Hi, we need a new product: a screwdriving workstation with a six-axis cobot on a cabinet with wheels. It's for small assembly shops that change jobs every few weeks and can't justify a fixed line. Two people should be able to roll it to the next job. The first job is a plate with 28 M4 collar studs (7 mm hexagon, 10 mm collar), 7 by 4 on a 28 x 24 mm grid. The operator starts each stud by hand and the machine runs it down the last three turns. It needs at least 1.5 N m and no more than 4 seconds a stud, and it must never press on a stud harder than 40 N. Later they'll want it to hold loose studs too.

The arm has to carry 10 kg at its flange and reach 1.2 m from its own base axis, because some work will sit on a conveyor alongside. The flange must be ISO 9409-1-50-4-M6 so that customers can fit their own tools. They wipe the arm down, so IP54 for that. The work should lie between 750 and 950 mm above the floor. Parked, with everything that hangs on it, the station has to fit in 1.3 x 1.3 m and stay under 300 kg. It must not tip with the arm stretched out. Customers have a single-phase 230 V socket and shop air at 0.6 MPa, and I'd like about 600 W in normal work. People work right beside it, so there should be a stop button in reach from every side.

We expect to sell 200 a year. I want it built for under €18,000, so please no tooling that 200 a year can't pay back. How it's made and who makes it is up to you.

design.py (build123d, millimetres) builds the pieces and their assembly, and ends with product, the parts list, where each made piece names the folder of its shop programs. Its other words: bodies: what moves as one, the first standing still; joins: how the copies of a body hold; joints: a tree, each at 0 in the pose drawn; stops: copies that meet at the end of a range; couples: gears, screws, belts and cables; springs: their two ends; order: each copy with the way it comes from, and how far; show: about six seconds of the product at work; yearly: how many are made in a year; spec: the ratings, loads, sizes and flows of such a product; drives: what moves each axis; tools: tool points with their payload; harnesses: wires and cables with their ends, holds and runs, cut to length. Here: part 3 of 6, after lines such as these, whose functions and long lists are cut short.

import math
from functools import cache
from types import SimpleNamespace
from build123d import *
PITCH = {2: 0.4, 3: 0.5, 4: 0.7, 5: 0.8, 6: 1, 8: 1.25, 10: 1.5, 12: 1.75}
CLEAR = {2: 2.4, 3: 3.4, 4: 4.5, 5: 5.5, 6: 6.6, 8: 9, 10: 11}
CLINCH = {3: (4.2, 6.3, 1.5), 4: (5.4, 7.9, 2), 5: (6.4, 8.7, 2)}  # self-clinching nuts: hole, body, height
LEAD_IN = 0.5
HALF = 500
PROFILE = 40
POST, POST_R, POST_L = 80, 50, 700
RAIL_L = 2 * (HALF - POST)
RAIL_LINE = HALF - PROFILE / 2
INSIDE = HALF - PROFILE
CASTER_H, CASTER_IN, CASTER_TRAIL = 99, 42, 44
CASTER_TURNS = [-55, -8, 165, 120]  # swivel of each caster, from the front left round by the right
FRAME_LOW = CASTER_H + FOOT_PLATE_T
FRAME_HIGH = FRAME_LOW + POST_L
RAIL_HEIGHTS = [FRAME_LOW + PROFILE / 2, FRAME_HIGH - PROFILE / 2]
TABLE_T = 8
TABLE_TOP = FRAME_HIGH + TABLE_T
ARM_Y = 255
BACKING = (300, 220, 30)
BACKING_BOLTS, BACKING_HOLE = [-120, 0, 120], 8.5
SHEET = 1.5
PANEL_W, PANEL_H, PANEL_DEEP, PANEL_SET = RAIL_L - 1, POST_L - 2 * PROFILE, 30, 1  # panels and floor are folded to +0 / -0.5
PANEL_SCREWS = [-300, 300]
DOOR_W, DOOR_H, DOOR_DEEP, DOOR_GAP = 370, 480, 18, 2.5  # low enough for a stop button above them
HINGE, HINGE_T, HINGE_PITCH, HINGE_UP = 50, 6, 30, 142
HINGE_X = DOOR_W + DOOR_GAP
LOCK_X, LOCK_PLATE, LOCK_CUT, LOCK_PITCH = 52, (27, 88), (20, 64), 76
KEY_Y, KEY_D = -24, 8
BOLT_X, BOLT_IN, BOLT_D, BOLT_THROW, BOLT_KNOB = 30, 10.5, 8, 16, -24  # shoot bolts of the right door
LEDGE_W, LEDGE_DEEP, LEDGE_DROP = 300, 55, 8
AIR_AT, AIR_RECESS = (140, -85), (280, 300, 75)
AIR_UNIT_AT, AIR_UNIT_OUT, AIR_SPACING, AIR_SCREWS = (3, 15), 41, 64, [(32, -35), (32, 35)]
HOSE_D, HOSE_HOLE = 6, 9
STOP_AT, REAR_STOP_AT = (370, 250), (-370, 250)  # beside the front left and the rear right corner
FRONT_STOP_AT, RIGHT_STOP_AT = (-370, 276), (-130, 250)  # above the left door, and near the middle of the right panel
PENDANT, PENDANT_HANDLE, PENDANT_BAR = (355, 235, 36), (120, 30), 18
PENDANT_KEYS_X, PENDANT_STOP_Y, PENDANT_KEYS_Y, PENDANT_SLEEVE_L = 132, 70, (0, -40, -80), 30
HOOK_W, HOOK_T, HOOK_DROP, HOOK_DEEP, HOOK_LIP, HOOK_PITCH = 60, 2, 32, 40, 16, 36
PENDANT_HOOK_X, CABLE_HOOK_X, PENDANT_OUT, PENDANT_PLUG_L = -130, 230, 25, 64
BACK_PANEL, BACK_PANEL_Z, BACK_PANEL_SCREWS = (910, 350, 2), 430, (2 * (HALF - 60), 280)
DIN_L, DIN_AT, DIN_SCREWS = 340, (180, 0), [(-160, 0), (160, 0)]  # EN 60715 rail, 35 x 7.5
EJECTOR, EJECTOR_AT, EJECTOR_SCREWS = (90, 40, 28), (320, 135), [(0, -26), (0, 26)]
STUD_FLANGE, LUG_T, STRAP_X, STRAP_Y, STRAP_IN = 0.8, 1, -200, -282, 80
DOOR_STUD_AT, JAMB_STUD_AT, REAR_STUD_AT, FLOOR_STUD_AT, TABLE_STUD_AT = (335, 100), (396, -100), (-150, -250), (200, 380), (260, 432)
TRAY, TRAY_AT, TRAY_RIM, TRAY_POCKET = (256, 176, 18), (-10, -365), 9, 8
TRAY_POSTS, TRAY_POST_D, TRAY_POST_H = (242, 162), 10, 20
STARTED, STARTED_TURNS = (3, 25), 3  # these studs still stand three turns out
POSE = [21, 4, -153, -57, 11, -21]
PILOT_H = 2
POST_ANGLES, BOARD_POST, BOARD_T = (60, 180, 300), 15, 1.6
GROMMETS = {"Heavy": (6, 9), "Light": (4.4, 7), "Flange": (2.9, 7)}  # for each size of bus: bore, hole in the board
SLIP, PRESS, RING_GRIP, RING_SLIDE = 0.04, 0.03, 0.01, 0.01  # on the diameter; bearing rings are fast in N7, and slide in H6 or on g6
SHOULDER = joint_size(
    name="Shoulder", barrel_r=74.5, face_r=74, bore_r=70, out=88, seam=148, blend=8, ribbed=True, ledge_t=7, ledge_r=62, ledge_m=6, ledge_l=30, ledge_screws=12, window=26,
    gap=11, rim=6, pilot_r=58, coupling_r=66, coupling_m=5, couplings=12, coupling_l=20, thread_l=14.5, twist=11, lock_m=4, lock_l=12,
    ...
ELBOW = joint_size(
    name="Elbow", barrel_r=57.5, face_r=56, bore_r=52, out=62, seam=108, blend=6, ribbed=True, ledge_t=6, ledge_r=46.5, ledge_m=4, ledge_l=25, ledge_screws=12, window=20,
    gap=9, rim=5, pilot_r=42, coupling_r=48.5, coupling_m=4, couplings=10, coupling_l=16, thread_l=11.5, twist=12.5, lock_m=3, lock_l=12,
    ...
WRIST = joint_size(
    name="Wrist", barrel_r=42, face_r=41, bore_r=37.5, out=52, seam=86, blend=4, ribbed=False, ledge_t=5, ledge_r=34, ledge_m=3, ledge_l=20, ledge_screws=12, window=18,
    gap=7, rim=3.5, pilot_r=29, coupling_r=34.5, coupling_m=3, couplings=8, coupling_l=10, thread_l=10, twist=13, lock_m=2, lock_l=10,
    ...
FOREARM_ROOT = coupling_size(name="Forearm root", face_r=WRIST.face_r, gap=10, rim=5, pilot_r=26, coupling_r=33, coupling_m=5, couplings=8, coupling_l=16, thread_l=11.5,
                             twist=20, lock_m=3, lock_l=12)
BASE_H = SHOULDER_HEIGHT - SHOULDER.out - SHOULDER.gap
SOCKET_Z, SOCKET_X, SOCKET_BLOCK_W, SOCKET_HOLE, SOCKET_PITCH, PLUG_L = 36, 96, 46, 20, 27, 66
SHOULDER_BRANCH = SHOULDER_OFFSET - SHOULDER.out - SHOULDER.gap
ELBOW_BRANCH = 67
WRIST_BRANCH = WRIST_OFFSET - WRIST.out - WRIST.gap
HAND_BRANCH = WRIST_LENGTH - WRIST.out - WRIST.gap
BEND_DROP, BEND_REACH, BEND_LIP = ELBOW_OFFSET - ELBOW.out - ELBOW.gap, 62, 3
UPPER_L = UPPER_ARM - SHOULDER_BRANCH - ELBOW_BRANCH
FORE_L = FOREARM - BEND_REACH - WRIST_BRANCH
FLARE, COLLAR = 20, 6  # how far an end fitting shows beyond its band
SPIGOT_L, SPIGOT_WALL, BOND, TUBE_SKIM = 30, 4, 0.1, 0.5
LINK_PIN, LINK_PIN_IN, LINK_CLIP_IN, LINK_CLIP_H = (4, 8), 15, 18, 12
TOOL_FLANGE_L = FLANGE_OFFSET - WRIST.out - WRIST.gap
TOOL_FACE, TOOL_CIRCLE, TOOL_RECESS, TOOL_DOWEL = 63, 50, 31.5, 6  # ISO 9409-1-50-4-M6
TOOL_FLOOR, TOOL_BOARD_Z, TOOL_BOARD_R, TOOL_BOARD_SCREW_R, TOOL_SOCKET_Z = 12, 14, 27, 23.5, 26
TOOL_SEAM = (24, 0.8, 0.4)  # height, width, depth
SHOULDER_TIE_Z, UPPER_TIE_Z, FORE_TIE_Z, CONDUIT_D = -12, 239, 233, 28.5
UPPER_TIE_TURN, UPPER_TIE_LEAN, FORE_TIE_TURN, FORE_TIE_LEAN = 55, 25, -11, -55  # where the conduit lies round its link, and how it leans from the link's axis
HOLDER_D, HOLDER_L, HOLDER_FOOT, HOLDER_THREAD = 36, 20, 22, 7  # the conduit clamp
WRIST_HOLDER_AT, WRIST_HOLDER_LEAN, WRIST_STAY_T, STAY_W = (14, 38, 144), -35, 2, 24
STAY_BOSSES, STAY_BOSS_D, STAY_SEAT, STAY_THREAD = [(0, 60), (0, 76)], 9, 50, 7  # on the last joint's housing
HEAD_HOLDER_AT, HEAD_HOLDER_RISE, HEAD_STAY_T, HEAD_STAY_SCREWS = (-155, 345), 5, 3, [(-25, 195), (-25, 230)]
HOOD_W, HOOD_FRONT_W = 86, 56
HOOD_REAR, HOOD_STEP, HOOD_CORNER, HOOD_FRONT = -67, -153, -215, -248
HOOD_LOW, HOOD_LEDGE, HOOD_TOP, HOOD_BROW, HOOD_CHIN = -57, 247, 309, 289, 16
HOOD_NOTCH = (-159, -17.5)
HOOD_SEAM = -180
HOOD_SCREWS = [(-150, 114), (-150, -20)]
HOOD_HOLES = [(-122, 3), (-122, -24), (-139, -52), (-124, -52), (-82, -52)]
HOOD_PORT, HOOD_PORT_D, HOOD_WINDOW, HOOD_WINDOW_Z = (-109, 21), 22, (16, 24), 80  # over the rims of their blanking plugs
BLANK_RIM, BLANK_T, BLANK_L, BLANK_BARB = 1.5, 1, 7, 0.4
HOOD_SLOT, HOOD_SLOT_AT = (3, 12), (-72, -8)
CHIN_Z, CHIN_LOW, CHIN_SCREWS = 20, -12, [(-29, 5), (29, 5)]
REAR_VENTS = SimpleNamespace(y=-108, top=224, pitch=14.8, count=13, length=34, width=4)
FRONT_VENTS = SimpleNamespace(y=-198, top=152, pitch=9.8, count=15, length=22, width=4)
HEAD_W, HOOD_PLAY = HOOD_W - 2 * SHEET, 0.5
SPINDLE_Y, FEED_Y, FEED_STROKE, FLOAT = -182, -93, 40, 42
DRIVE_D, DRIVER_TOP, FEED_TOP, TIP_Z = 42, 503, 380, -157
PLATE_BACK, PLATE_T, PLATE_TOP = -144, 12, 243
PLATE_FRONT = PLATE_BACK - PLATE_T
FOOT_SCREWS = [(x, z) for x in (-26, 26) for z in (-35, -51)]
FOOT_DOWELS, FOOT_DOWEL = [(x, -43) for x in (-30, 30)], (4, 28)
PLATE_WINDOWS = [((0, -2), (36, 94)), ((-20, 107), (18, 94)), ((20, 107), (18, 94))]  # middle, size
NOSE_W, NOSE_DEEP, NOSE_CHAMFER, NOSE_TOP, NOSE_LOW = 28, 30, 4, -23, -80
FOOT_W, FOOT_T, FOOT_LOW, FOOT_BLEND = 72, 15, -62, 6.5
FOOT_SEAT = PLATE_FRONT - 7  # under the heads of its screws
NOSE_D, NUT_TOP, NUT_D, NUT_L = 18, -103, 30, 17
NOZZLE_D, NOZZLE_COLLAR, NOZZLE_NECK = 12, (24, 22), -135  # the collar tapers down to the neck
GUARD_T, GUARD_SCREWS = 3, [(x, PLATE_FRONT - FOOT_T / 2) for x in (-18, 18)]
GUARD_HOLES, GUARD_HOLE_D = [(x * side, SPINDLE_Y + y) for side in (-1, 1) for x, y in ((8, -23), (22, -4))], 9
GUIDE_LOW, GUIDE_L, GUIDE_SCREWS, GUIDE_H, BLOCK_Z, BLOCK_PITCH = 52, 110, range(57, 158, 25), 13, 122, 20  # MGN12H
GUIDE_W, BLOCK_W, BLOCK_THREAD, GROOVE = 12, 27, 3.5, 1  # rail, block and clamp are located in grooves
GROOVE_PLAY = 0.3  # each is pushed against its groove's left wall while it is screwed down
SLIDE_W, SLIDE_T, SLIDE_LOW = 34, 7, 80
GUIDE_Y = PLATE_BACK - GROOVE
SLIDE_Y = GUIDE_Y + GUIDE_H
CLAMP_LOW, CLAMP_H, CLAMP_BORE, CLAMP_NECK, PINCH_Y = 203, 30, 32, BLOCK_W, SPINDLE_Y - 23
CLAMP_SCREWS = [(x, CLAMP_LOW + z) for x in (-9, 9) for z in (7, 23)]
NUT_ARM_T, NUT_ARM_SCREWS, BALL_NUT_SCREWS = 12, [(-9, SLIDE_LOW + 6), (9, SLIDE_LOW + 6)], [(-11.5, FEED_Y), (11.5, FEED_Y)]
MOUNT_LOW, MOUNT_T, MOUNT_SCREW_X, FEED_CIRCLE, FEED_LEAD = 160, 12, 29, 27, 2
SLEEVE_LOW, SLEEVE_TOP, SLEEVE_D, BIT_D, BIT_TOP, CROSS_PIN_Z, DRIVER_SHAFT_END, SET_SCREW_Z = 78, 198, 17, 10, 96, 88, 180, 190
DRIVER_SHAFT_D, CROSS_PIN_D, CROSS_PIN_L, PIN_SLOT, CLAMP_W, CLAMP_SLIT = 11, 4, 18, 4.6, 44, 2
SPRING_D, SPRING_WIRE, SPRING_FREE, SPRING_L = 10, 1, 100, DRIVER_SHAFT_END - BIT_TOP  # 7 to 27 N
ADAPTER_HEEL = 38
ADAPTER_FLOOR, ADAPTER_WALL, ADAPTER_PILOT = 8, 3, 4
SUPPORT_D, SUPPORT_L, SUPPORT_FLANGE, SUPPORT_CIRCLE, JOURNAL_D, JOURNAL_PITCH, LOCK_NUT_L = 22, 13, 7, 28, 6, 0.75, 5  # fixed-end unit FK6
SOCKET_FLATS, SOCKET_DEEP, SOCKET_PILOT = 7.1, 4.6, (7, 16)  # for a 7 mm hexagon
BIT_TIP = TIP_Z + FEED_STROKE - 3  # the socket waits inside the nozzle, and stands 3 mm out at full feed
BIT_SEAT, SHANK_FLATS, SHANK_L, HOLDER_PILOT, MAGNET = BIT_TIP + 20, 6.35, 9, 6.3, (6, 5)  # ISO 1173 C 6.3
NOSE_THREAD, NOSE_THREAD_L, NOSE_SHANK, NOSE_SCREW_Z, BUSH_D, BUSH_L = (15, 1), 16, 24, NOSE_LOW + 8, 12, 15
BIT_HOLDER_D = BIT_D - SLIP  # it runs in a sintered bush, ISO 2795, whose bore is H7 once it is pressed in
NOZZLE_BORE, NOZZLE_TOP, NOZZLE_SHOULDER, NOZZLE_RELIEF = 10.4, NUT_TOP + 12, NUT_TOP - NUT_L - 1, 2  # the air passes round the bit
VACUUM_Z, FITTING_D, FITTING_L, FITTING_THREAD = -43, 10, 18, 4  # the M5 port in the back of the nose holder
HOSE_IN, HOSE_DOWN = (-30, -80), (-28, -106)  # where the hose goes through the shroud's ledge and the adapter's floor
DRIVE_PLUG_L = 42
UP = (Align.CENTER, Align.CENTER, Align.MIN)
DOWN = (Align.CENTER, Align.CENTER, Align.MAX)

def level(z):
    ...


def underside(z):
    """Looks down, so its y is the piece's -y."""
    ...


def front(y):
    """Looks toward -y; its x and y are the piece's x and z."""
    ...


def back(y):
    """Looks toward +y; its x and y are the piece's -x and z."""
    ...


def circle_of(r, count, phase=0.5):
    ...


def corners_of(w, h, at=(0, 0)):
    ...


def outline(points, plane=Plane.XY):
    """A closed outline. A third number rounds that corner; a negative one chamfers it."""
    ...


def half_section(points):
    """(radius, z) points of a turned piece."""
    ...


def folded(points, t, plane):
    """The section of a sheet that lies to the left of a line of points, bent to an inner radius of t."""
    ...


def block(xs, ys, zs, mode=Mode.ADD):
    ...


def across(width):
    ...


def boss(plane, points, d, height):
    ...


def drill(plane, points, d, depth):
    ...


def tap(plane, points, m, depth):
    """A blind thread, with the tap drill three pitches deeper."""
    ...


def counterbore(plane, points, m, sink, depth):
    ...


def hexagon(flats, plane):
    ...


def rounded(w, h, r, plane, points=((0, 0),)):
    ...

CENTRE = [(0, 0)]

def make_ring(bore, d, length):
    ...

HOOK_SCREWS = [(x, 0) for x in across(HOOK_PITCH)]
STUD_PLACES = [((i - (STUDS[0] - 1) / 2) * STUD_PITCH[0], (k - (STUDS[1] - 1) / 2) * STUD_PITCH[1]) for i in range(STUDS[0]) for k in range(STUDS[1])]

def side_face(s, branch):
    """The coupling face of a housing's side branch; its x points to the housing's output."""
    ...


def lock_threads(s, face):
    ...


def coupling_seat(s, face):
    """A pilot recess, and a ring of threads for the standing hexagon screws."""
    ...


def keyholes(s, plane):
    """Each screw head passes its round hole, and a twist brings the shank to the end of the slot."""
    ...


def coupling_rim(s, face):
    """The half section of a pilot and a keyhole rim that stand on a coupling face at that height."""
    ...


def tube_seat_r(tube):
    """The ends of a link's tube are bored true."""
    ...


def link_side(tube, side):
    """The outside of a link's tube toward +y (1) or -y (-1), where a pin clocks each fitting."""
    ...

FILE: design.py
def make_end_fitting(s, tube, shows, side):
    """A keyhole rim, a spanner gap and a spigot that is bonded and pinned into a link's tube; the coupling face is z = 0."""
    r, spigot, top = tube[0] / 2, tube_seat_r(tube) - BOND, s.gap + shows
    bore, wide = min(s.pilot_r, spigot) - SPIGOT_WALL, spigot - SPIGOT_WALL
    flare = [(s.face_r, s.gap + 4), (r + 4, top - 7, 10)] if shows > COLLAR else [(s.face_r, s.gap + 2)]
    relief = [(wide, top + SPIGOT_L), (wide, top + 2), (bore, top - 2)] if wide > bore else [(bore, top + SPIGOT_L)]
    with BuildPart() as fitting:
        revolve(half_section([(bore, -PILOT_H), *coupling_rim(s, 0), (s.neck_r, s.rim), (s.neck_r, s.gap), (s.face_r, s.gap), *flare,
                              (r, top), (spigot, top), (spigot, top + SPIGOT_L, -1), *relief]))
        extrude(keyholes(s, level(0)), s.rim, mode=Mode.SUBTRACT)
        lock_threads(s, 0)
        drill(link_side(tube, side), [(0, top + LINK_PIN_IN)], LINK_PIN[0] - PRESS, r)
    return fitting.part


def make_link_tube(tube, length, side):
    r, bore, seat, deep = tube[0] / 2, tube[0] / 2 - tube[1], tube_seat_r(tube), SPIGOT_L + 1
    with BuildPart() as link:
        revolve(half_section([(seat, 0), (r, 0), (r, length), (seat, length), (seat, length - deep), (bore, length - deep), (bore, deep), (seat, deep)]))
        drill(link_side(tube, side), [(0, LINK_PIN_IN), (0, length - LINK_PIN_IN)], LINK_PIN[0] + SLIP, r)
    return link.part


def make_link_clip(tube, bus):
    """Its pad is bonded into a fitting's spigot on the +x side; the origin lies on the link's axis.
    From the link's open end a finger presses the bus in between its two flared lips."""
    x, bore = link_clip_x(tube), GROMMETS[bus][0]
    wall, throat, neck, tip = x + LINK_CLIP_H, 0.3 * bore, x - bore / 2, x - bore / 2 - 4
    lips, way_in = [(neck, throat + 1.7), (tip, throat + 4)], [(x, throat), (neck - 1, throat), (tip, throat + 2.5)]
    with BuildPart() as clip:
        with BuildSketch():
            Circle(wall)
            Circle(wall - 2, mode=Mode.SUBTRACT)
            with Locations((wall, 0)):
                Rectangle(wall, 18, mode=Mode.INTERSECT)
        extrude(amount=9, both=True)
        block((x, wall - 1), across(4), across(8))
        boss(level(-4), [(x, 0)], bore + 3.4, 8)
        for side, mode in ((lips, Mode.ADD), (way_in, Mode.SUBTRACT)):
            extrude(outline([*side, *[(u, -v) for u, v in side[::-1]]]), 4, both=True, mode=mode)
        drill(level(4), [(x, 0)], bore, 8)
    return clip.part


def link_clip_x(tube):
    return tube_seat_r(tube) - BOND - SPIGOT_WALL - LINK_CLIP_H


BEND_END = Pos(BEND_REACH, 0, -BEND_DROP) * Rot(0, 90, 0)


def bend_body(start_r, end_r, belly=0):
    """Round sections that fan through a right angle from the elbow's face (z = 0) to the forearm's."""
    with BuildPart() as body:
        for k in range(9):
            turn = math.radians(90 * k / 8)
            share = (1 - math.cos(2 * turn)) / 2
            with BuildSketch(Plane(Pos(BEND_REACH * (1 - math.cos(turn)), 0, -BEND_DROP * math.sin(turn)) * Rot(0, -90 * (k / 8) ** 1.15, 0))):
                Circle(start_r + (end_r - start_r) * share + belly * math.sin(2 * turn) ** 4)
        loft()
    return body.part


def bend_skin(stock=0):
    with BuildPart() as skin:
        add(bend_body(ELBOW.face_r, FOREARM_ROOT.face_r + 1))
        if stock:
            boss(level(0), CENTRE, 2 * ELBOW.face_r, stock)
            boss(Plane(BEND_END), CENTRE, 2 * FOREARM_ROOT.face_r + 2, stock)
    return skin.part


def bend_core(prints, stock=0):
    """The passage narrows to both mouths, which leaves the rims that the screws stand in."""
    wide, narrow = ELBOW.pilot_r - BEND_LIP - stock, FOREARM_ROOT.pilot_r - BEND_LIP - stock
    with BuildPart() as core:
        add(bend_body(wide, narrow, 10))
        boss(level(0), CENTRE, 2 * wide, prints)
        boss(Plane(BEND_END * Rot(0, 0, 180)), CENTRE, 2 * narrow, prints)
    return core.part


def make_elbow_bend():
    with BuildPart() as bend:
        add(bend_skin())
        add(bend_core(5), mode=Mode.SUBTRACT)
        coupling_seat(ELBOW, level(0))
        coupling_seat(FOREARM_ROOT, Plane(BEND_END))
    return bend.part


TOOL_SCREWS = circle_of(TOOL_CIRCLE / 2, 4)
TOOL_BOARD_SCREWS = circle_of(TOOL_BOARD_SCREW_R, 2, 0)
TOOL_SOCKET_Y, TOOL_SOCKET_PITCH = WRIST.face_r - 1.5, 1  # IEC 61076-2-104, M8 x 1


def make_tool_flange():
    """The tool's face is z = 0."""
    s, ledge, (low, width, deep) = WRIST, TOOL_BOARD_SCREW_R - 3.5, TOOL_SEAM
    seam = [(s.face_r, low), (s.face_r - deep, low), (s.face_r - deep, low + width), (s.face_r, low + width)]
    with BuildPart() as flange:
        revolve(half_section([(0, 6), (TOOL_RECESS / 2, 6), (TOOL_RECESS / 2, 0, -LEAD_IN), (TOOL_FACE / 2, 0, -LEAD_IN), (TOOL_FACE / 2, 5), (s.face_r, 5, -2), *seam,
                              (s.face_r, TOOL_FLANGE_L, -LEAD_IN), (s.pilot_r, TOOL_FLANGE_L, -LEAD_IN), (s.pilot_r, TOOL_BOARD_Z), (ledge, TOOL_BOARD_Z), (ledge, TOOL_FLOOR - 2), (0, TOOL_FLOOR - 2)]))
        coupling_seat(s, level(TOOL_FLANGE_L))
        tap(level(TOOL_BOARD_Z), TOOL_BOARD_SCREWS, 3, 6)
        drill(underside(0), TOOL_SCREWS, 6, 9.5)
        drill(underside(0), TOOL_SCREWS, 6 - PITCH[6], 11.5)
        drill(underside(0), [(0, TOOL_CIRCLE / 2)], TOOL_DOWEL + SLIP, 7)
        drill(back(s.face_r), [(0, TOOL_SOCKET_Z)], 13, s.face_r - TOOL_SOCKET_Y)
        drill(back(s.face_r), [(0, TOOL_SOCKET_Z)], 8, 15)
    return flange.part


def make_tool_board():
    with BuildPart() as board:
        Cylinder(TOOL_BOARD_R, BOARD_T, align=UP)
        drill(level(BOARD_T), TOOL_BOARD_SCREWS, 3.2, BOARD_T)
    return board.part


def make_tool_socket():
    with BuildPart() as socket:
        revolve(half_section([(0, -8), (4, -8), (4, 0), (5.5, 0), (5.5, 9, -1), (0, 9)]))
        drill(level(9), circle_of(5.7, 18), 1, 7)  # the knurl of its dust cap
    return socket.part


def make_link_tie(tube_d, bundle_d, lean, head_angle):
    """A tie round a link with a second loop, on its +y side, round the cables, which lean from the link's axis."""
    loop = make_ring(bundle_d, bundle_d + 3, 5)
    with BuildPart() as tie:
        with Locations(Pos(0, (tube_d + bundle_d) / 2 + 2, 0) * Rot(0, lean, 0) * Pos(0, 0, -2.5)):
            add(loop)
            with Locations((0, bundle_d / 2 + 3.5, 2.5)):
                Box(8, 6, 8)
        with BuildSketch():
            Circle(tube_d / 2 + 1.5)
            Circle(tube_d / 2, mode=Mode.SUBTRACT)
        extrude(amount=2.5, both=True)
        with PolarLocations(tube_d / 2 + 3.5, 1, head_angle):
            Box(6, 8, 8)
    return tie.part


def make_conduit_clamp():
    """Its rib lies in a groove of the conduit, which can swivel but not pull through. The foot looks toward -x."""
    with BuildPart() as clamp:
        Cylinder(HOLDER_D / 2, HOLDER_L)
        chamfer(clamp.edges().filter_by(GeomType.CIRCLE), 1)
        block((-HOLDER_FOOT, 0), across(16), across(HOLDER_L - 4))
        block((0, HOLDER_D / 2 + 3), across(7), across(HOLDER_L / 2))
        Cylinder(CONDUIT_D / 2, HOLDER_L, mode=Mode.SUBTRACT)
        drill(Plane.ZY.offset(HOLDER_FOOT), CENTRE, 5, HOLDER_THREAD)
    return clamp.part


WRIST_HOLDER = Pos(*WRIST_HOLDER_AT) * Rot(0, WRIST_HOLDER_LEAN, 0)
HEAD_HOLDER = Pos(HEAD_HOLDER_AT[0], HOOD_REAR + HEAD_STAY_T + HOLDER_FOOT, HEAD_HOLDER_AT[1]) * Rot(0, HEAD_HOLDER_RISE - 90, 0) * Rot(0, 0, 90)


def make_wrist_stay():
    """It holds a clamp over the last joint's cap, inside the circle that the shroud sweeps."""
    out, half, stub = STAY_SEAT + WRIST_STAY_T - WRIST_HOLDER_AT[1], STAY_W / 2, -HOLDER_FOOT - 12
    low, knee = STAY_BOSSES[0][1] - 8, STAY_BOSSES[1][1] + 8
    heel, toe, crook = ((p.X, p.Z) for x, z in ((stub, -half), (stub, half), (stub - 12, half)) for p in [(WRIST_HOLDER * Pos(x, 0, z)).position])
    with BuildPart() as stay:
        extrude(folded([(-HOLDER_FOOT, -9), (-HOLDER_FOOT, out), (stub, out)], WRIST_STAY_T, Plane(WRIST_HOLDER)), half, both=True)
        extrude(outline([heel, toe, (*crook, 8), (-half, knee), (-half, low, 6), (half, low, 6), (half, knee, 10)], front(STAY_SEAT)), WRIST_STAY_T, dir=(0, 1, 0))
        drill(front(STAY_SEAT), STAY_BOSSES, CLEAR[4], WRIST_STAY_T)
        drill(Plane(WRIST_HOLDER * Pos(-HOLDER_FOOT, 0, 0) * Rot(0, 90, 0)), CENTRE, CLEAR[5], WRIST_STAY_T)
    return stay.part


def make_head_stay():
    """It holds the conduit's end from the shroud's rear wall, so that no pull reaches the two plugs."""
    face, (low, knee) = front(HOOD_REAR), HEAD_STAY_SCREWS
    with BuildPart() as stay:
        with BuildSketch(face):
            for end in (low, HEAD_HOLDER_AT):
                SlotCenterPoint((Vector(knee) + Vector(end)) / 2, end, STAY_W)
        extrude(amount=-HEAD_STAY_T)
        drill(face, HEAD_STAY_SCREWS, CLEAR[4], HEAD_STAY_T)
        drill(face, [HEAD_HOLDER_AT], CLEAR[5], HEAD_STAY_T)
    return stay.part


# ---------------------------------------------------------------- Driver head

SPINDLE, FEED = [(0, SPINDLE_Y)], [(0, FEED_Y)]
MOUNT_SCREWS = [(x, MOUNT_LOW + MOUNT_T / 2) for x in across(2 * MOUNT_SCREW_X)]
BLOCK_SCREWS = corners_of(BLOCK_PITCH, BLOCK_PITCH, (0, BLOCK_Z))
FEED_SCREWS = [(x, FEED_Y + y) for x, y in circle_of(FEED_CIRCLE / 2, 4)]
SUPPORT_SCREWS = [(x, FEED_Y + y) for x, y in circle_of(SUPPORT_CIRCLE / 2, 4)]
FOOT_DOWEL_IN = (FOOT_DOWEL[1] - PLATE_T) / 2


def make_adapter():
    r = HEAD_W / 2 - HOOD_PLAY
    wall, cheek, toe = r - ADAPTER_WALL, FOOT_SCREWS[-1][0] - 6, PLATE_BACK + 19
    hollow = [(cheek, PLATE_BACK + ADAPTER_WALL, 10.5), (cheek, toe, 3), (wall, toe, 10.5), (wall, -30), (wall - 5, ADAPTER_HEEL - ADAPTER_WALL, 19)]
    with BuildPart() as adapter:
        extrude(outline([(-r, PLATE_BACK), (r, PLATE_BACK), (r, -30), (r - 5, ADAPTER_HEEL, 22), (5 - r, ADAPTER_HEEL, 22), (-r, -30)]), HOOD_LOW, dir=(0, 0, 1))
        extrude(outline([*hollow, *[(-x, *rest) for x, *rest in hollow[::-1]]], level(HOOD_LOW)), -HOOD_LOW - ADAPTER_FLOOR, dir=(0, 0, 1), mode=Mode.SUBTRACT)
        boss(level(0), CENTRE, TOOL_RECESS - SLIP, ADAPTER_PILOT)
        drill(level(ADAPTER_PILOT), CENTRE, 22, ADAPTER_PILOT + ADAPTER_FLOOR)
        drill(level(0), TOOL_SCREWS, CLEAR[6], ADAPTER_FLOOR)
        drill(level(0), [(0, -TOOL_CIRCLE / 2)], TOOL_DOWEL - PRESS, ADAPTER_FLOOR)
        drill(level(0), FEED, SUPPORT_D + SLIP, ADAPTER_FLOOR)
        drill(level(0), SUPPORT_SCREWS, 3, ADAPTER_FLOOR)
        tap(front(PLATE_BACK), FOOT_SCREWS, 5, 13)
        drill(front(PLATE_BACK), FOOT_DOWELS, FOOT_DOWEL[0] + SLIP, FOOT_DOWEL_IN + 1.5)
        drill(front(PLATE_BACK), [(0, VACUUM_Z)], FITTING_D + 3, ADAPTER_WALL)
        drill(level(0), [HOSE_DOWN], HOSE_HOLE + 2, ADAPTER_FLOOR)
    return adapter.part


def make_backplate():
    face, r, shoulder, sill = front(PLATE_FRONT), HEAD_W / 2, MOUNT_LOW + MOUNT_T, CLAMP_LOW - FEED_STROKE
    side = [(r, HOOD_LOW), (r, HOOD_SCREWS[0][1] + 15), (MOUNT_SCREW_X + 7, shoulder), (CLAMP_NECK / 2 + 13, PLATE_TOP)]  # the taper leads the shroud on
    with BuildPart() as plate:
        extrude(outline([*side, *[(-x, z) for x, z in side[::-1]]], face), PLATE_T, dir=(0, 1, 0))
        # the ends of the window stop the driver clamp
        extrude(rounded(CLAMP_NECK + 14, CLAMP_H + FEED_STROKE, 6, face, [(0, sill + (CLAMP_H + FEED_STROKE) / 2)]), -PLATE_T, mode=Mode.SUBTRACT)
        for middle, size in PLATE_WINDOWS:
            extrude(rounded(*size, 8, face, [middle]), -PLATE_T, mode=Mode.SUBTRACT)
        block((-GUIDE_W / 2, GUIDE_W / 2 + GROOVE_PLAY), (GUIDE_Y, PLATE_BACK), (0, sill), Mode.SUBTRACT)
        drill(face, FOOT_SCREWS + MOUNT_SCREWS, CLEAR[5], PLATE_T)
        drill(face, FOOT_DOWELS, FOOT_DOWEL[0] - PRESS, PLATE_T)
        drill(face, [(0, z) for z in GUIDE_SCREWS], 3, PLATE_T)
        drill(face, CHIN_SCREWS, 4, PLATE_T)
        tap(Plane.YZ.offset(HEAD_W / 2), HOOD_SCREWS, 4, 8)
        tap(Plane.ZY.offset(HEAD_W / 2), [(z, y) for y, z in HOOD_SCREWS], 4, 8)
    return plate.part

def make_guide_rail():
    with BuildPart() as rail:
        block(across(GUIDE_W), (GUIDE_Y, GUIDE_Y + 8), (GUIDE_LOW, GUIDE_LOW + GUIDE_L))
        for x in across(GUIDE_W):
            block((x - 1, x + 1), (GUIDE_Y + 4.5, GUIDE_Y + 6.5), (GUIDE_LOW, GUIDE_LOW + GUIDE_L), Mode.SUBTRACT)
        counterbore(back(GUIDE_Y + 8), [(0, z) for z in GUIDE_SCREWS], 3, 4.5, 8)
    return rail.part


def make_guide_block():
    ends = (BLOCK_Z - 22.5, BLOCK_Z + 22.5)
    with BuildPart() as carriage:
        block(across(BLOCK_W), (GUIDE_Y + 3, SLIDE_Y), ends)
        block(across(GUIDE_W + 0.1), (GUIDE_Y, GUIDE_Y + 8.05), ends, Mode.SUBTRACT)
        for x in across(GUIDE_W + 0.1):
            block((x - 1, x + 1), (GUIDE_Y + 4.55, GUIDE_Y + 6.45), ends)
        drill(back(SLIDE_Y), BLOCK_SCREWS, 3, BLOCK_THREAD)
    return carriage.part


def make_slide_plate():
    ends = (SLIDE_LOW, CLAMP_LOW + CLAMP_H)
    with BuildPart() as plate:
        block(across(SLIDE_W), (SLIDE_Y - GROOVE, SLIDE_Y + SLIDE_T), ends)
        block((-BLOCK_W / 2, BLOCK_W / 2 + GROOVE_PLAY), (SLIDE_Y - GROOVE, SLIDE_Y), ends, Mode.SUBTRACT)
        drill(front(SLIDE_Y), BLOCK_SCREWS, CLEAR[3], SLIDE_T)
        drill(front(SLIDE_Y), CLAMP_SCREWS + NUT_ARM_SCREWS, CLEAR[4], SLIDE_T)
    return plate.part


def make_driver_clamp(slit=True):
    side = [(CLAMP_NECK / 2, SLIDE_Y), (CLAMP_NECK / 2, PLATE_FRONT - 2, 7), (CLAMP_W / 2, PLATE_FRONT - 12, 6), (CLAMP_W / 2, PINCH_Y - 7, 2)]
    top, cheek, pinch = level(CLAMP_LOW + CLAMP_H), Plane.YZ.offset(CLAMP_W / 2), [(PINCH_Y, CLAMP_LOW + CLAMP_H / 2)]
    with BuildPart() as clamp:
        extrude(outline([*side, *[(-x, *rest) for x, *rest in side[::-1]]], level(CLAMP_LOW)), CLAMP_H, dir=(0, 0, 1))
        drill(top, SPINDLE, CLAMP_BORE, CLAMP_H)
        drill(cheek, pinch, 5, CLAMP_W)
        counterbore(cheek, pinch, 5, 8, CLAMP_W / 2)
        if slit:
            block(across(CLAMP_SLIT), (PINCH_Y - 7, SPINDLE_Y), (CLAMP_LOW, CLAMP_LOW + CLAMP_H), Mode.SUBTRACT)
        tap(back(SLIDE_Y), CLAMP_SCREWS, 4, 12)
    return clamp.part


def make_nut_arm():
    root, top = SLIDE_Y + SLIDE_T, level(SLIDE_LOW + NUT_ARM_T)
    with BuildPart() as arm:
        extrude(outline([(-SLIDE_W / 2, root), (SLIDE_W / 2, root), (SLIDE_W / 2, FEED_Y + 15, 8), (-SLIDE_W / 2, FEED_Y + 15, 8)], level(SLIDE_LOW)), NUT_ARM_T, dir=(0, 0, 1))
        drill(top, FEED, 16.1, NUT_ARM_T)
        drill(top, BALL_NUT_SCREWS, 3, NUT_ARM_T)
        tap(front(root), NUT_ARM_SCREWS, 4, 12)
    return arm.part


def make_feed_mount():
    wide, gap, top = MOUNT_SCREW_X + 7, SLIDE_W / 2 + 5, level(MOUNT_LOW + MOUNT_T)
    side = [(gap, SLIDE_Y + SLIDE_T + 7, 6), (gap, PLATE_BACK), (wide, PLATE_BACK), (wide, FEED_Y - 15, 8), (16, FEED_Y + 19, 8)]
    with BuildPart() as mount:
        extrude(outline([*side, *[(-x, *rest) for x, *rest in side[::-1]]], level(MOUNT_LOW)), MOUNT_T, dir=(0, 0, 1))
        drill(top, FEED, 18.1, MOUNT_T)
        drill(top, FEED_SCREWS, CLEAR[3], MOUNT_T)
        tap(front(PLATE_BACK), MOUNT_SCREWS, 5, 15)
    return mount.part


def drive_top(top):
    """The domed end that both drives have, down from the socket."""
    return [(DRIVE_D / 2, top - 92), (DRIVE_D / 2, top, 9), (0, top)]


def make_feed_motor():
    low = MOUNT_LOW + MOUNT_T
    with BuildPart() as motor:
        revolve(half_section([(0, low - 3), (9, low - 3), (9, low), (18, low), (18, FEED_TOP - 100), *drive_top(FEED_TOP)]))
        drill(underside(low - 3), CENTRE, 6.1, 15)
        drill(level(FEED_TOP), CENTRE, 12, 8)
        drill(underside(low), circle_of(FEED_CIRCLE / 2, 4), 3, 8)
    return motor.part


def make_feed_shaft():
    with BuildPart() as shaft:
        boss(level(MOUNT_LOW - 17), CENTRE, 6, MOUNT_T + 29)
    return shaft.part


def make_feed_coupling():
    with BuildPart() as coupling:
        revolve(half_section([(3, 0), (7, 0), (7, 8), (6, 8), (6, 16), (7, 16), (7, 24), (3, 24)]))
    return coupling.part


def make_ball_screw():
    journal, end = JOURNAL_D / 2, -SUPPORT_L - LOCK_NUT_L - 2
    with BuildPart() as screw:
        revolve(half_section([(0, end), (journal, end, -0.3), (journal, SUPPORT_FLANGE), (4, SUPPORT_FLANGE), (4, MOUNT_LOW - 30), (3, MOUNT_LOW - 30), (3, MOUNT_LOW - 19), (0, MOUNT_LOW - 19)]))
    return screw.part


def make_feed_bearing_outer():
    """The flanged housing with the outer rings of its two angular contact bearings."""
    with BuildPart() as housing:
        extrude(rounded(SUPPORT_CIRCLE, SUPPORT_CIRCLE, 3, level(0)), SUPPORT_FLANGE)
        boss(underside(0), CENTRE, SUPPORT_D, SUPPORT_L - 1)
        drill(level(SUPPORT_FLANGE), CENTRE, 9.6, SUPPORT_FLANGE + SUPPORT_L)
        drill(level(3.05), CENTRE, 12.1, 12.1)
        counterbore(level(SUPPORT_FLANGE), circle_of(SUPPORT_CIRCLE / 2, 4), 3, 4, SUPPORT_FLANGE)
    return housing.part


def make_feed_bearing_inner():
    """The inner rings and their collars, clamped between the screw's shoulder and the lock nut."""
    bore = (JOURNAL_D + SLIP / 2) / 2
    with BuildPart() as rings:
        revolve(half_section([(bore, -SUPPORT_L), (4.75, -SUPPORT_L), (4.75, -9), (6, -9), (6, 3), (4.75, 3), (4.75, SUPPORT_FLANGE), (bore, SUPPORT_FLANGE)]))
    return rings.part


def make_feed_lock_nut():
    with BuildPart() as nut:
        extrude(rounded(12, 12, 2, level(0)), -LOCK_NUT_L)
        drill(level(0), CENTRE, JOURNAL_D, LOCK_NUT_L)
    return nut.part


def make_ball_nut():
    with BuildPart() as nut:
        extrude(rounded(30, 18, 6, level(0)), 4)
        boss(underside(0), CENTRE, 16, 20)
        drill(level(4), CENTRE, 8.1, 24)
        drill(level(4), [(x, 0) for x, _ in BALL_NUT_SCREWS], CLEAR[3], 4)
    return nut.part


def make_driver():
    neck, collar = CLAMP_LOW + CLAMP_H, HOOD_TOP + 22
    with BuildPart() as driver:
        revolve(half_section([(0, CLAMP_LOW - 2), (CLAMP_BORE / 2, CLAMP_LOW - 2, -1), (CLAMP_BORE / 2, neck), (19.5, neck), (19.5, collar), (DRIVE_D / 2, collar), (DRIVE_D / 2, collar + 12),
                              (18.5, collar + 16), (18.5, DRIVER_TOP - 100), *drive_top(DRIVER_TOP)]))
        drill(level(DRIVER_TOP - 102), circle_of(19.5, 10), 4, 52)  # flutes of the grip
        drill(underside(CLAMP_LOW - 2), CENTRE, DRIVER_SHAFT_D + 0.1, 16)
        drill(level(DRIVER_TOP), CENTRE, 12, 8)
    return driver.part


def make_drive_socket():
    with BuildPart() as socket:
        revolve(half_section([(0, -6), (6, -6), (6, 0), (8, 0), (8, 3), (6.5, 3), (6.5, 8), (0, 8)]))
    return socket.part


def make_drive_plug():
    with BuildPart() as plug:
        revolve(half_section([(0, 8), (6.5, 8), (6.5, 6), (7.5, 6), (7.5, 24), (4.5, DRIVE_PLUG_L), (0, DRIVE_PLUG_L)]))
    return plug.part


def make_driver_shaft():
    with BuildPart() as shaft:
        boss(level(DRIVER_SHAFT_END), CENTRE, DRIVER_SHAFT_D, CLAMP_LOW + 14 - DRIVER_SHAFT_END)
        block(across(DRIVER_SHAFT_D), (-DRIVER_SHAFT_D, 1 - DRIVER_SHAFT_D / 2), (SET_SCREW_Z - 5, SET_SCREW_Z + 5), Mode.SUBTRACT)
    return shaft.part


def make_spindle_sleeve():
    """The bit holder is a millimetre thinner than its bore and is driven by the cross pin alone, so it floats to the nose's axis."""
    bore = DRIVER_SHAFT_D / 2 + 0.025
    with BuildPart() as sleeve:
        revolve(half_section([(bore, SLEEVE_LOW), (SLEEVE_D / 2, SLEEVE_LOW, -LEAD_IN), (SLEEVE_D / 2, SLEEVE_TOP, -LEAD_IN), (bore, SLEEVE_TOP)]))
        with BuildSketch(Plane.XZ):
            with Locations((0, CROSS_PIN_Z + FLOAT / 2)):
                SlotOverall(FLOAT + CROSS_PIN_D, PIN_SLOT, rotation=90)
        extrude(amount=SLEEVE_D, both=True, mode=Mode.SUBTRACT)
        drill(front(-SLEEVE_D / 2), [(0, SET_SCREW_Z)], 4, SLEEVE_D / 2)
    return sleeve.part


def make_bit_spring():
    return make_ring(SPRING_D - 2 * SPRING_WIRE, SPRING_D, SPRING_L)


def make_bit_holder():
    deep = SHANK_L + MAGNET[1]
    with BuildPart() as holder:
        boss(level(BIT_SEAT), CENTRE, BIT_HOLDER_D, BIT_TOP - BIT_SEAT)
        extrude(hexagon(SHANK_FLATS + 0.05, level(BIT_SEAT)), SHANK_L, mode=Mode.SUBTRACT)
        drill(underside(BIT_SEAT), CENTRE, HOLDER_PILOT, deep)
        with Locations(level(BIT_SEAT + deep)):
            Cone(HOLDER_PILOT / 2, 0, 0.3 * HOLDER_PILOT, align=UP, mode=Mode.SUBTRACT)
        drill(front(-BIT_D / 2), [(0, CROSS_PIN_Z)], CROSS_PIN_D - PRESS, BIT_D)
    return holder.part


def make_socket_bit():
    with BuildPart() as bit:
        boss(level(BIT_TIP), CENTRE, BIT_D, BIT_SEAT - BIT_TIP)
        extrude(hexagon(SHANK_FLATS, level(BIT_SEAT)), SHANK_L)
        extrude(hexagon(SOCKET_FLATS, level(BIT_TIP)), SOCKET_DEEP, mode=Mode.SUBTRACT)
        drill(underside(BIT_TIP), CENTRE, *SOCKET_PILOT)
    return bit.part


def make_nose_holder():
    """A chamfered post on a foot. Its bore is the vacuum chamber: the bit holder's bush shuts it above, and the port opens into it from behind."""
    half, wide, face, near, far = NOSE_W / 2, FOOT_W / 2, PLATE_FRONT - FOOT_T, SPINDLE_Y - NOSE_DEEP / 2, SPINDLE_Y + NOSE_DEEP / 2
    foot, post = [(half, near, -NOSE_CHAMFER), (half, face, FOOT_BLEND), (wide, face, 4), (wide, PLATE_FRONT)], [(half, y, -NOSE_CHAMFER) for y in (near, far)]
    with BuildPart() as holder:
        for side, low in ((foot, FOOT_LOW), (post, NOSE_LOW)):
            extrude(outline([*side, *[(-x, *rest) for x, *rest in side[::-1]]], level(low)), NOSE_TOP - low, dir=(0, 0, 1))
        drill(level(NOSE_TOP), SPINDLE, BUSH_D, NOSE_TOP - NOSE_LOW)
        drill(level(NOSE_LOW + NOSE_SHANK), SPINDLE, NOSE_D, NOSE_SHANK)
        counterbore(front(face), FOOT_SCREWS, 5, FOOT_SEAT - face, FOOT_T)
        drill(back(PLATE_FRONT), FOOT_DOWELS, FOOT_DOWEL[0] + SLIP, FOOT_DOWEL_IN + 1.5)
        tap(level(NOSE_TOP), GUARD_SCREWS, 4, 9)
        drill(back(PLATE_FRONT), [(0, VACUUM_Z)], 5, FITTING_THREAD + 2)
        drill(back(PLATE_FRONT), [(0, VACUUM_Z)], 5 - PITCH[5], PLATE_FRONT - SPINDLE_Y)
        drill(Plane.YZ, [(SPINDLE_Y, NOSE_SCREW_Z)], 4, NOSE_W)
    return holder.part


def make_nose_fitting():
    """Its sealing ring lies on z = 0; it is screwed in by the hexagon socket in its bore."""
    r = FITTING_D / 2
    with BuildPart() as fitting:
        revolve(half_section([(0, -FITTING_THREAD), (2.5, -FITTING_THREAD), (2.5, 0), (r, 0), (r, FITTING_L - 3), (r - 1, FITTING_L - 3), (r - 1, FITTING_L - 1), (r, FITTING_L - 1), (r, FITTING_L), (0, FITTING_L)]))
        drill(level(FITTING_L), CENTRE, HOSE_D, 14)
        extrude(hexagon(2.5, level(0)), FITTING_THREAD, both=True, mode=Mode.SUBTRACT)
    return fitting.part


def make_nose_guard():
    side = [(16, SPINDLE_Y - 32, 14), (31, SPINDLE_Y - 6, 20), (FOOT_W / 2, PLATE_FRONT - 1, 2)]
    with BuildPart() as guard:
        extrude(outline([*side, *[(-x, *rest) for x, *rest in side[::-1]]]), GUARD_T, dir=(0, 0, 1))
        drill(level(GUARD_T), SPINDLE, BIT_D + 3, GUARD_T)
        drill(level(GUARD_T), GUARD_SCREWS, CLEAR[4], GUARD_T)
        drill(level(GUARD_T), GUARD_HOLES, GUARD_HOLE_D, GUARD_T)
    return guard.part


def make_nose(thread=NOSE_THREAD[0]):
    r, bore, top = (NOSE_D - SLIP) / 2, (NOSE_THREAD[0] - NOSE_THREAD[1]) / 2, NOSE_LOW + NOSE_SHANK
    with BuildPart() as nose:
        revolve(half_section([(bore, NUT_TOP), (r, NUT_TOP, -0.2), (r, top, -LEAD_IN), (bore, top)]))
        drill(underside(NUT_TOP), CENTRE, thread, NOSE_THREAD_L)
    return nose.part


def make_nozzle():
    """The suction tube for one size of fastener. Its thread sets how far the bit comes out of it, and the nose nut locks it there."""
    bore, thread, tube, (wide, narrow) = NOZZLE_BORE / 2, NOSE_THREAD[0] / 2, NOZZLE_D / 2, (d / 2 for d in NOZZLE_COLLAR)
    relief, runout = thread - 0.7 * NOSE_THREAD[1], NOZZLE_SHOULDER + NOZZLE_RELIEF
    with BuildPart() as nozzle:
        revolve(half_section([(bore, TIP_Z), (tube, TIP_Z), (tube, NOZZLE_NECK), (narrow, NOZZLE_NECK, -3), (wide, NOZZLE_SHOULDER - 2), (wide, NOZZLE_SHOULDER), (relief, NOZZLE_SHOULDER),
                              (relief, runout), (thread, runout), (thread, NOZZLE_TOP, -LEAD_IN), (bore, NOZZLE_TOP)]))
    return nozzle.part


def make_nose_nut(bore=NOSE_THREAD[0]):
    """Knurled for the hand."""
    with BuildPart() as nut:
        revolve(half_section([(bore / 2, -NUT_L), (NUT_D / 2, -NUT_L, -2.5), (NUT_D / 2, 0, -2.5), (bore / 2, 0)]))
    return nut.part


def vent_places(vents):
    return [(vents.y, vents.top - k * vents.pitch) for k in range(vents.count)]


@cache
def shroud_shell():
    side = [(HOOD_FRONT_W / 2, HOOD_FRONT), (HOOD_W / 2, HOOD_CORNER), (HOOD_W / 2, HOOD_REAR)]
    lip, bevel = HOOD_FRONT + 4, math.dist(*side[:2])
    with BuildPart() as shroud:
        extrude(folded([*[(-x, y) for x, y in side[::-1]], *side], SHEET, level(HOOD_LOW)), HOOD_TOP - HOOD_LOW, dir=(0, 0, 1))
        extrude(outline([(HOOD_REAR, HOOD_LOW), (HOOD_REAR, HOOD_LEDGE), (HOOD_STEP, HOOD_LEDGE), (HOOD_STEP, HOOD_TOP), (lip, HOOD_TOP), (lip, HOOD_BROW + 2), (HOOD_FRONT - 1, HOOD_BROW + 2),
                         (HOOD_FRONT - 1, HOOD_CHIN), (lip, HOOD_CHIN), HOOD_NOTCH, (HOOD_NOTCH[0], HOOD_LOW)], Plane.YZ), HOOD_W, both=True, mode=Mode.INTERSECT)
        for hand in (-1, 1):
            start, end = (Vector(hand * x, y) for x, y in side[:2])
            face = Plane(start, x_dir=end - start, z_dir=(end - start).cross(Vector(0, 0, 1)))
            extrude(outline([(2.5, HOOD_BROW + 2), (4.5, HOOD_BROW + 2), (bevel - 2, HOOD_TOP), (2.5, HOOD_TOP)], face), 2 * SHEET, both=True, mode=Mode.SUBTRACT)
        for vents in (REAR_VENTS, FRONT_VENTS):
            extrude(rounded(vents.length, vents.width, 1.5, Plane.YZ, vent_places(vents)), HOOD_W, both=True, mode=Mode.SUBTRACT)
        cheek = Plane.YZ.offset(HOOD_W / 2)
        drill(cheek, [HOOD_PORT], HOOD_PORT_D - 2 * BLANK_RIM, HOOD_W)
        drill(cheek, HOOD_SCREWS + HOOD_HOLES, CLEAR[4], HOOD_W)
        extrude(rounded(*HOOD_SLOT, 1, cheek, [HOOD_SLOT_AT]), -HOOD_W, mode=Mode.SUBTRACT)
        extrude(rounded(*(size - 2 * BLANK_RIM for size in HOOD_WINDOW), 1, front(HOOD_FRONT), [(0, HOOD_WINDOW_Z)]), -SHEET, mode=Mode.SUBTRACT)
    return shroud.part


FAR_CHEEK = ((-HOOD_W, 0), (HOOD_SEAM, 0), (HOOD_LOW - 1, HOOD_TOP + 1))


def make_shroud():
    with BuildPart() as shroud:
        add(shroud_shell())
        block(*FAR_CHEEK, Mode.SUBTRACT)
    return shroud.part


def make_shroud_cheek():
    # The shell is too deep for the brake, so its far cheek is butt welded on and ground flush
    with BuildPart() as cheek:
        add(shroud_shell())
        block(*FAR_CHEEK, Mode.INTERSECT)
    return cheek.part


def make_shroud_cover():
    """The sloping brow, the two lids and the rear wall, welded between the shroud's cheeks."""
    brow, ridge = Vector(0, HOOD_FRONT + SHEET, HOOD_BROW + 1), Vector(0, HOOD_CORNER, HOOD_TOP)
    slope = Plane(brow, x_dir=(1, 0, 0), z_dir=Vector(1, 0, 0).cross(ridge - brow))
    run = (ridge - brow).length
    with BuildPart() as cover:
        extrude(folded([(HOOD_REAR, 1), (HOOD_REAR, HOOD_LEDGE), (HOOD_STEP, HOOD_LEDGE), (HOOD_STEP, HOOD_TOP), (ridge.Y, ridge.Z), (brow.Y, brow.Z)], SHEET, Plane.YZ), HEAD_W / 2, both=True)
        for side in (-1, 1):
            extrude(outline([(side * (HOOD_FRONT_W / 2 - 1.2), 0), (side * HEAD_W / 2, 0), (side * HEAD_W / 2, run - 1)], slope), 2 * SHEET, both=True, mode=Mode.SUBTRACT)
        drill(level(HOOD_TOP), SPINDLE, DRIVE_D + 4, SHEET)
        drill(level(HOOD_LEDGE), FEED, DRIVE_D + 0.6, SHEET)
        drill(level(HOOD_LEDGE), [HOSE_IN], HOSE_HOLE, SHEET)
        drill(front(HOOD_REAR - SHEET), HEAD_STAY_SCREWS, CLINCH[4][0], SHEET)
    return cover.part


def snap_leg(edge):
    """The section of a blanking plug's leg at the edge of its hole, with the barb behind the sheet."""
    return half_section([(edge - BLANK_T, 0), (edge, 0), (edge, -SHEET), (edge + BLANK_BARB, -SHEET), (edge - BLANK_BARB, -BLANK_L), (edge - BLANK_T, -BLANK_L)])


def make_port_plug():
    with BuildPart() as plug:
        revolve(snap_leg(HOOD_PORT_D / 2 - BLANK_RIM))
        with PolarLocations(0, 3, angular_range=180):
            Box(HOOD_PORT_D, 3, BLANK_L, align=DOWN, mode=Mode.SUBTRACT)
        revolve(half_section([(0, 0), (HOOD_PORT_D / 2, 0), (HOOD_PORT_D / 2, BLANK_T, -0.6), (0, BLANK_T)]))
    return plug.part


def make_window_plug():
    w, h = HOOD_WINDOW
    with BuildPart() as plug:
        extrude(snap_leg(w / 2 - BLANK_RIM), h / 2 - BLANK_RIM - 1, both=True)
        mirror(about=Plane.YZ)
        extrude(rounded(w, h, 2, level(0)), BLANK_T)
    return plug.part


def make_chin_plate():
    """It shuts the shroud from below round the smooth bit holder, and its flange covers the backplate's lower window."""
    half, nose, gap = HEAD_W / 2 - 1, HOOD_FRONT_W / 2 - 2.5, SHEET + 1
    side = [(nose, HOOD_FRONT + gap), (half, HOOD_CORNER + 1), (half, PLATE_FRONT)]
    with BuildPart() as chin:
        extrude(folded([(PLATE_FRONT, CHIN_LOW), (PLATE_FRONT, CHIN_Z), (HOOD_FRONT, CHIN_Z)], SHEET, Plane.YZ), half, both=True)
        extrude(outline([*side, *[(-x, y) for x, y in side[::-1]]]), CHIN_Z, both=True, mode=Mode.INTERSECT)
        drill(level(CHIN_Z), SPINDLE, BIT_D + 3, SHEET)
        drill(back(PLATE_FRONT), CHIN_SCREWS, CLEAR[4], SHEET)
    return chin.part


# ---------------------------------------------------------------- Where the copies stand

FLIP = Rot(180, 0, 0)


def on(frame, plane, points):
    """The places of screws whose heads bear on that plane of a piece."""
    return [frame * Location(plane) * Pos(*p) for p in points]


def placed(piece, places):
    return [place * piece for place in places]


# Cabinet: sides run front, right, rear, left; corners from the front left
TURNS = [Rot(0, 0, 90 * k) for k in range(4)]
CORNERS = [turn * Pos(-HALF, -HALF, 0) for turn in TURNS]
CASTERS = [Pos((corner * Pos(CASTER_IN, CASTER_IN)).position) * Rot(0, 0, swivel) for corner, swivel in zip(CORNERS, CASTER_TURNS)]
RAILS = [turn * Pos(0, -RAIL_LINE, z) * Rot(0, 90, 0) for z in RAIL_HEIGHTS for turn in TURNS]
MEMBERS = [Pos(0, ARM_Y, RAIL_HEIGHTS[1]) * turn * Pos(0, -(BACKING[1] + PROFILE) / 2) * Rot(0, 90, 0) for turn in TURNS[::2]]
BACKING_SEATS = [seat for member in MEMBERS for seat in on(member, front(-PROFILE / 2), [(0, z) for z in BACKING_BOLTS])]
BAR_ENDS = [bar * Rot(0, end, 0) * Pos(0, 0, length / 2) for bars, length in ((RAILS, RAIL_L), (MEMBERS, 2 * INSIDE)) for bar in bars for end in (0, 180)]
SIDES = [turn * Pos(0, PANEL_SET - HALF, FRAME_LOW + POST_L / 2) * Rot(90, 0, 0) for turn in TURNS]
FRONT, RIGHT, REAR, LEFT = SIDES
FLOOR = Pos(0, 0, FRAME_LOW + PROFILE)
BOARD_WALL = Pos(0, HALF - POST - BACK_PANEL[2], BACK_PANEL_Z) * Rot(90, 0, 0)
DIN = BOARD_WALL * Pos(*DIN_AT)
TABLE = Pos(0, 0, TABLE_TOP)
ARM_FOOT = TABLE * Pos(0, ARM_Y)
TRAY_FOOT = TABLE * Pos(*TRAY_AT)
PANEL_NUTS = [turn * Pos(x, -RAIL_LINE, z) * up for z, up in ((FRAME_LOW + PROFILE, Pos()), (FRAME_HIGH - PROFILE, FLIP)) for turn in TURNS for x in PANEL_SCREWS]
FLOOR_NUTS = [turn * Pos(x, -INSIDE, RAIL_HEIGHTS[0]) * Rot(-90, 0, 0) for turn in TURNS for x in PANEL_SCREWS]
TABLE_NUTS = [turn * Pos(0, -RAIL_LINE, FRAME_HIGH) for turn in TURNS]
WALL_NUTS = [place * Rot(0, 0, 90) for place in on(BOARD_WALL, level(-BACK_PANEL[2]), corners_of(*BACK_PANEL_SCREWS))]
DOOR_SIDES = [FRONT * Rot(0, 0, 180), FRONT]
HINGES = [side * Pos(HINGE_X, y) for side in DOOR_SIDES for y in across(2 * HINGE_UP)]
HINGE_HOLES = [hinge * Pos(x, y) for x in across(HINGE_PITCH) for hinge in HINGES for y in across(HINGE_PITCH)]
LEDGE, TOP_LEDGE = (side * Pos(0, -DOOR_H / 2 - LEDGE_DROP) for side in DOOR_SIDES[::-1])
KEYWAY = FRONT * Pos(-LOCK_X, KEY_Y)
SHOOT_BOLTS = [FRONT * Pos(BOLT_X, 0, -BOLT_IN) * turn * Pos(0, DOOR_H / 2) for turn in TURNS[::2]]
HOOKS = [TURNS[2] * Pos(x, -HALF, RAIL_HEIGHTS[1]) * Rot(90, 0, 0) for x in (PENDANT_HOOK_X, CABLE_HOOK_X)]
HOOK_NUTS = [place for hook in HOOKS for place in on(hook, level(0), HOOK_SCREWS)]
HUNG_PENDANT = HOOKS[0] * Pos(0, HOOK_T - HOOK_DROP - PENDANT_HANDLE[1] - PENDANT[1] / 2, PENDANT_OUT)
PANEL_STOPS = LEFT_STOP, REAR_STOP, FRONT_STOP, RIGHT_STOP = [LEFT * Pos(*STOP_AT), REAR * Pos(*REAR_STOP_AT), FRONT * Pos(*FRONT_STOP_AT), RIGHT * Pos(*RIGHT_STOP_AT)]
PENDANT_STOP = HUNG_PENDANT * Pos(PENDANT_KEYS_X, PENDANT_STOP_Y, PENDANT[2] / 2)
STUD_SEATS = on(TRAY_FOOT, level(TRAY_POST_H + TRAY[2] - TRAY_POCKET), STUD_PLACES)
STUD_RISE = STARTED_TURNS * PITCH[4]
STRAPPED = [FRONT, RIGHT, LEFT]
EARTH_STUDS = [  # the piece that each is welded to, and its place; its lug points along x
    *[("Floor-1", side * Pos(STRAP_X, -PANEL_H / 2, -STRAP_IN) * Rot(-90, 0, 180)) for side in STRAPPED], ("Floor-1", FLOOR * Pos(*FLOOR_STUD_AT)),
    *[(panel, side * Pos(STRAP_X, STRAP_Y, -SHEET) * Rot(0, 180, 0)) for panel, side in zip(("Door surround-1", "Right panel-1", "Left panel-1"), STRAPPED)],
    *[("Door surround-1", side * Pos(*JAMB_STUD_AT, -SHEET) * Rot(180, 0, -90)) for side in DOOR_SIDES],
    *[(f"Door-{k}", side * Pos(*DOOR_STUD_AT, -SHEET) * Rot(180, 0, 90)) for k, side in enumerate(DOOR_SIDES, 1)],
    ("Rear panel-1", REAR * Pos(*REAR_STUD_AT, -SHEET) * Rot(0, 180, 0)), ("Table-1", TABLE * Pos(*TABLE_STUD_AT, -TABLE_T) * Rot(0, 180, 0))]
AIR = RIGHT * Pos(*AIR_AT) * Pos(*AIR_UNIT_AT, AIR_UNIT_OUT - AIR_RECESS[2])
EJECTOR_FOOT = BOARD_WALL * Pos(*EJECTOR_AT)


# Arm: each joint has the frame of its housing and that of its output
def from_output(s, face, angle):
    output = face * Pos(0, 0, s.gap)
    return SimpleNamespace(size=s, output=output, housing=output * Rot(0, 0, angle), face=face, sense=1)


def from_branch(s, branch, face, angle):
    housing = face * side_face(s, branch).inverse()
    output = housing * Rot(0, 0, angle)
    return SimpleNamespace(size=s, output=output, housing=housing, face=output * Pos(0, 0, -s.gap), sense=-1)


J1 = from_output(SHOULDER, ARM_FOOT * Pos(0, 0, BASE_H), 180 + POSE[0])
J2 = from_output(SHOULDER, J1.housing * side_face(SHOULDER, SHOULDER_BRANCH), 180 + POSE[1])
UPPER_ROOT = J2.housing * side_face(SHOULDER, SHOULDER_BRANCH)
UPPER_END = UPPER_ROOT * Pos(0, 0, UPPER_L) * FLIP
J3 = from_branch(ELBOW, ELBOW_BRANCH, UPPER_END, 180 + POSE[2])
FORE_ROOT = J3.face * BEND_END
FORE_END = FORE_ROOT * Pos(0, 0, FORE_L) * Rot(0, 180, 0)
J4 = from_branch(WRIST, WRIST_BRANCH, FORE_END, 180 + POSE[3])
J5 = from_branch(WRIST, WRIST_BRANCH, J4.face, 90 + POSE[4])
J6 = from_branch(WRIST, HAND_BRANCH, J5.face, POSE[5] - 90)
JOINTS = [J1, J2, J3, J4, J5, J6]
TOOL = J6.face * Pos(0, 0, -TOOL_FLANGE_L)
SEAMS = {"Shoulder": [J1.face, J2.face, UPPER_ROOT], "Elbow": [J3.face, UPPER_END], "Wrist": [J4.face, J5.face, J6.face, FORE_END], "Forearm root": [FORE_ROOT]}
BASE_SOCKET = ARM_FOOT * Pos(SOCKET_X, 0, SOCKET_Z) * Rot(0, 90, 0)
ARM_CABLE_D, TOOL_CABLE_D, TOOL_BUNDLE_D = 12, 6, 13
UPPER_TUBE_FOOT, FORE_TUBE_FOOT = UPPER_ROOT * Pos(0, 0, SHOULDER.gap + FLARE), FORE_ROOT * Pos(0, 0, FOREARM_ROOT.gap + COLLAR)
SHOULDER_TIE = UPPER_ROOT * Pos(0, 0, SHOULDER_TIE_Z)
UPPER_TIE = UPPER_ROOT * Pos(0, 0, UPPER_TIE_Z) * Rot(0, 0, UPPER_TIE_TURN)
FORE_TIE = FORE_ROOT * Pos(0, 0, FORE_TIE_Z) * Rot(0, 0, FORE_TIE_TURN)
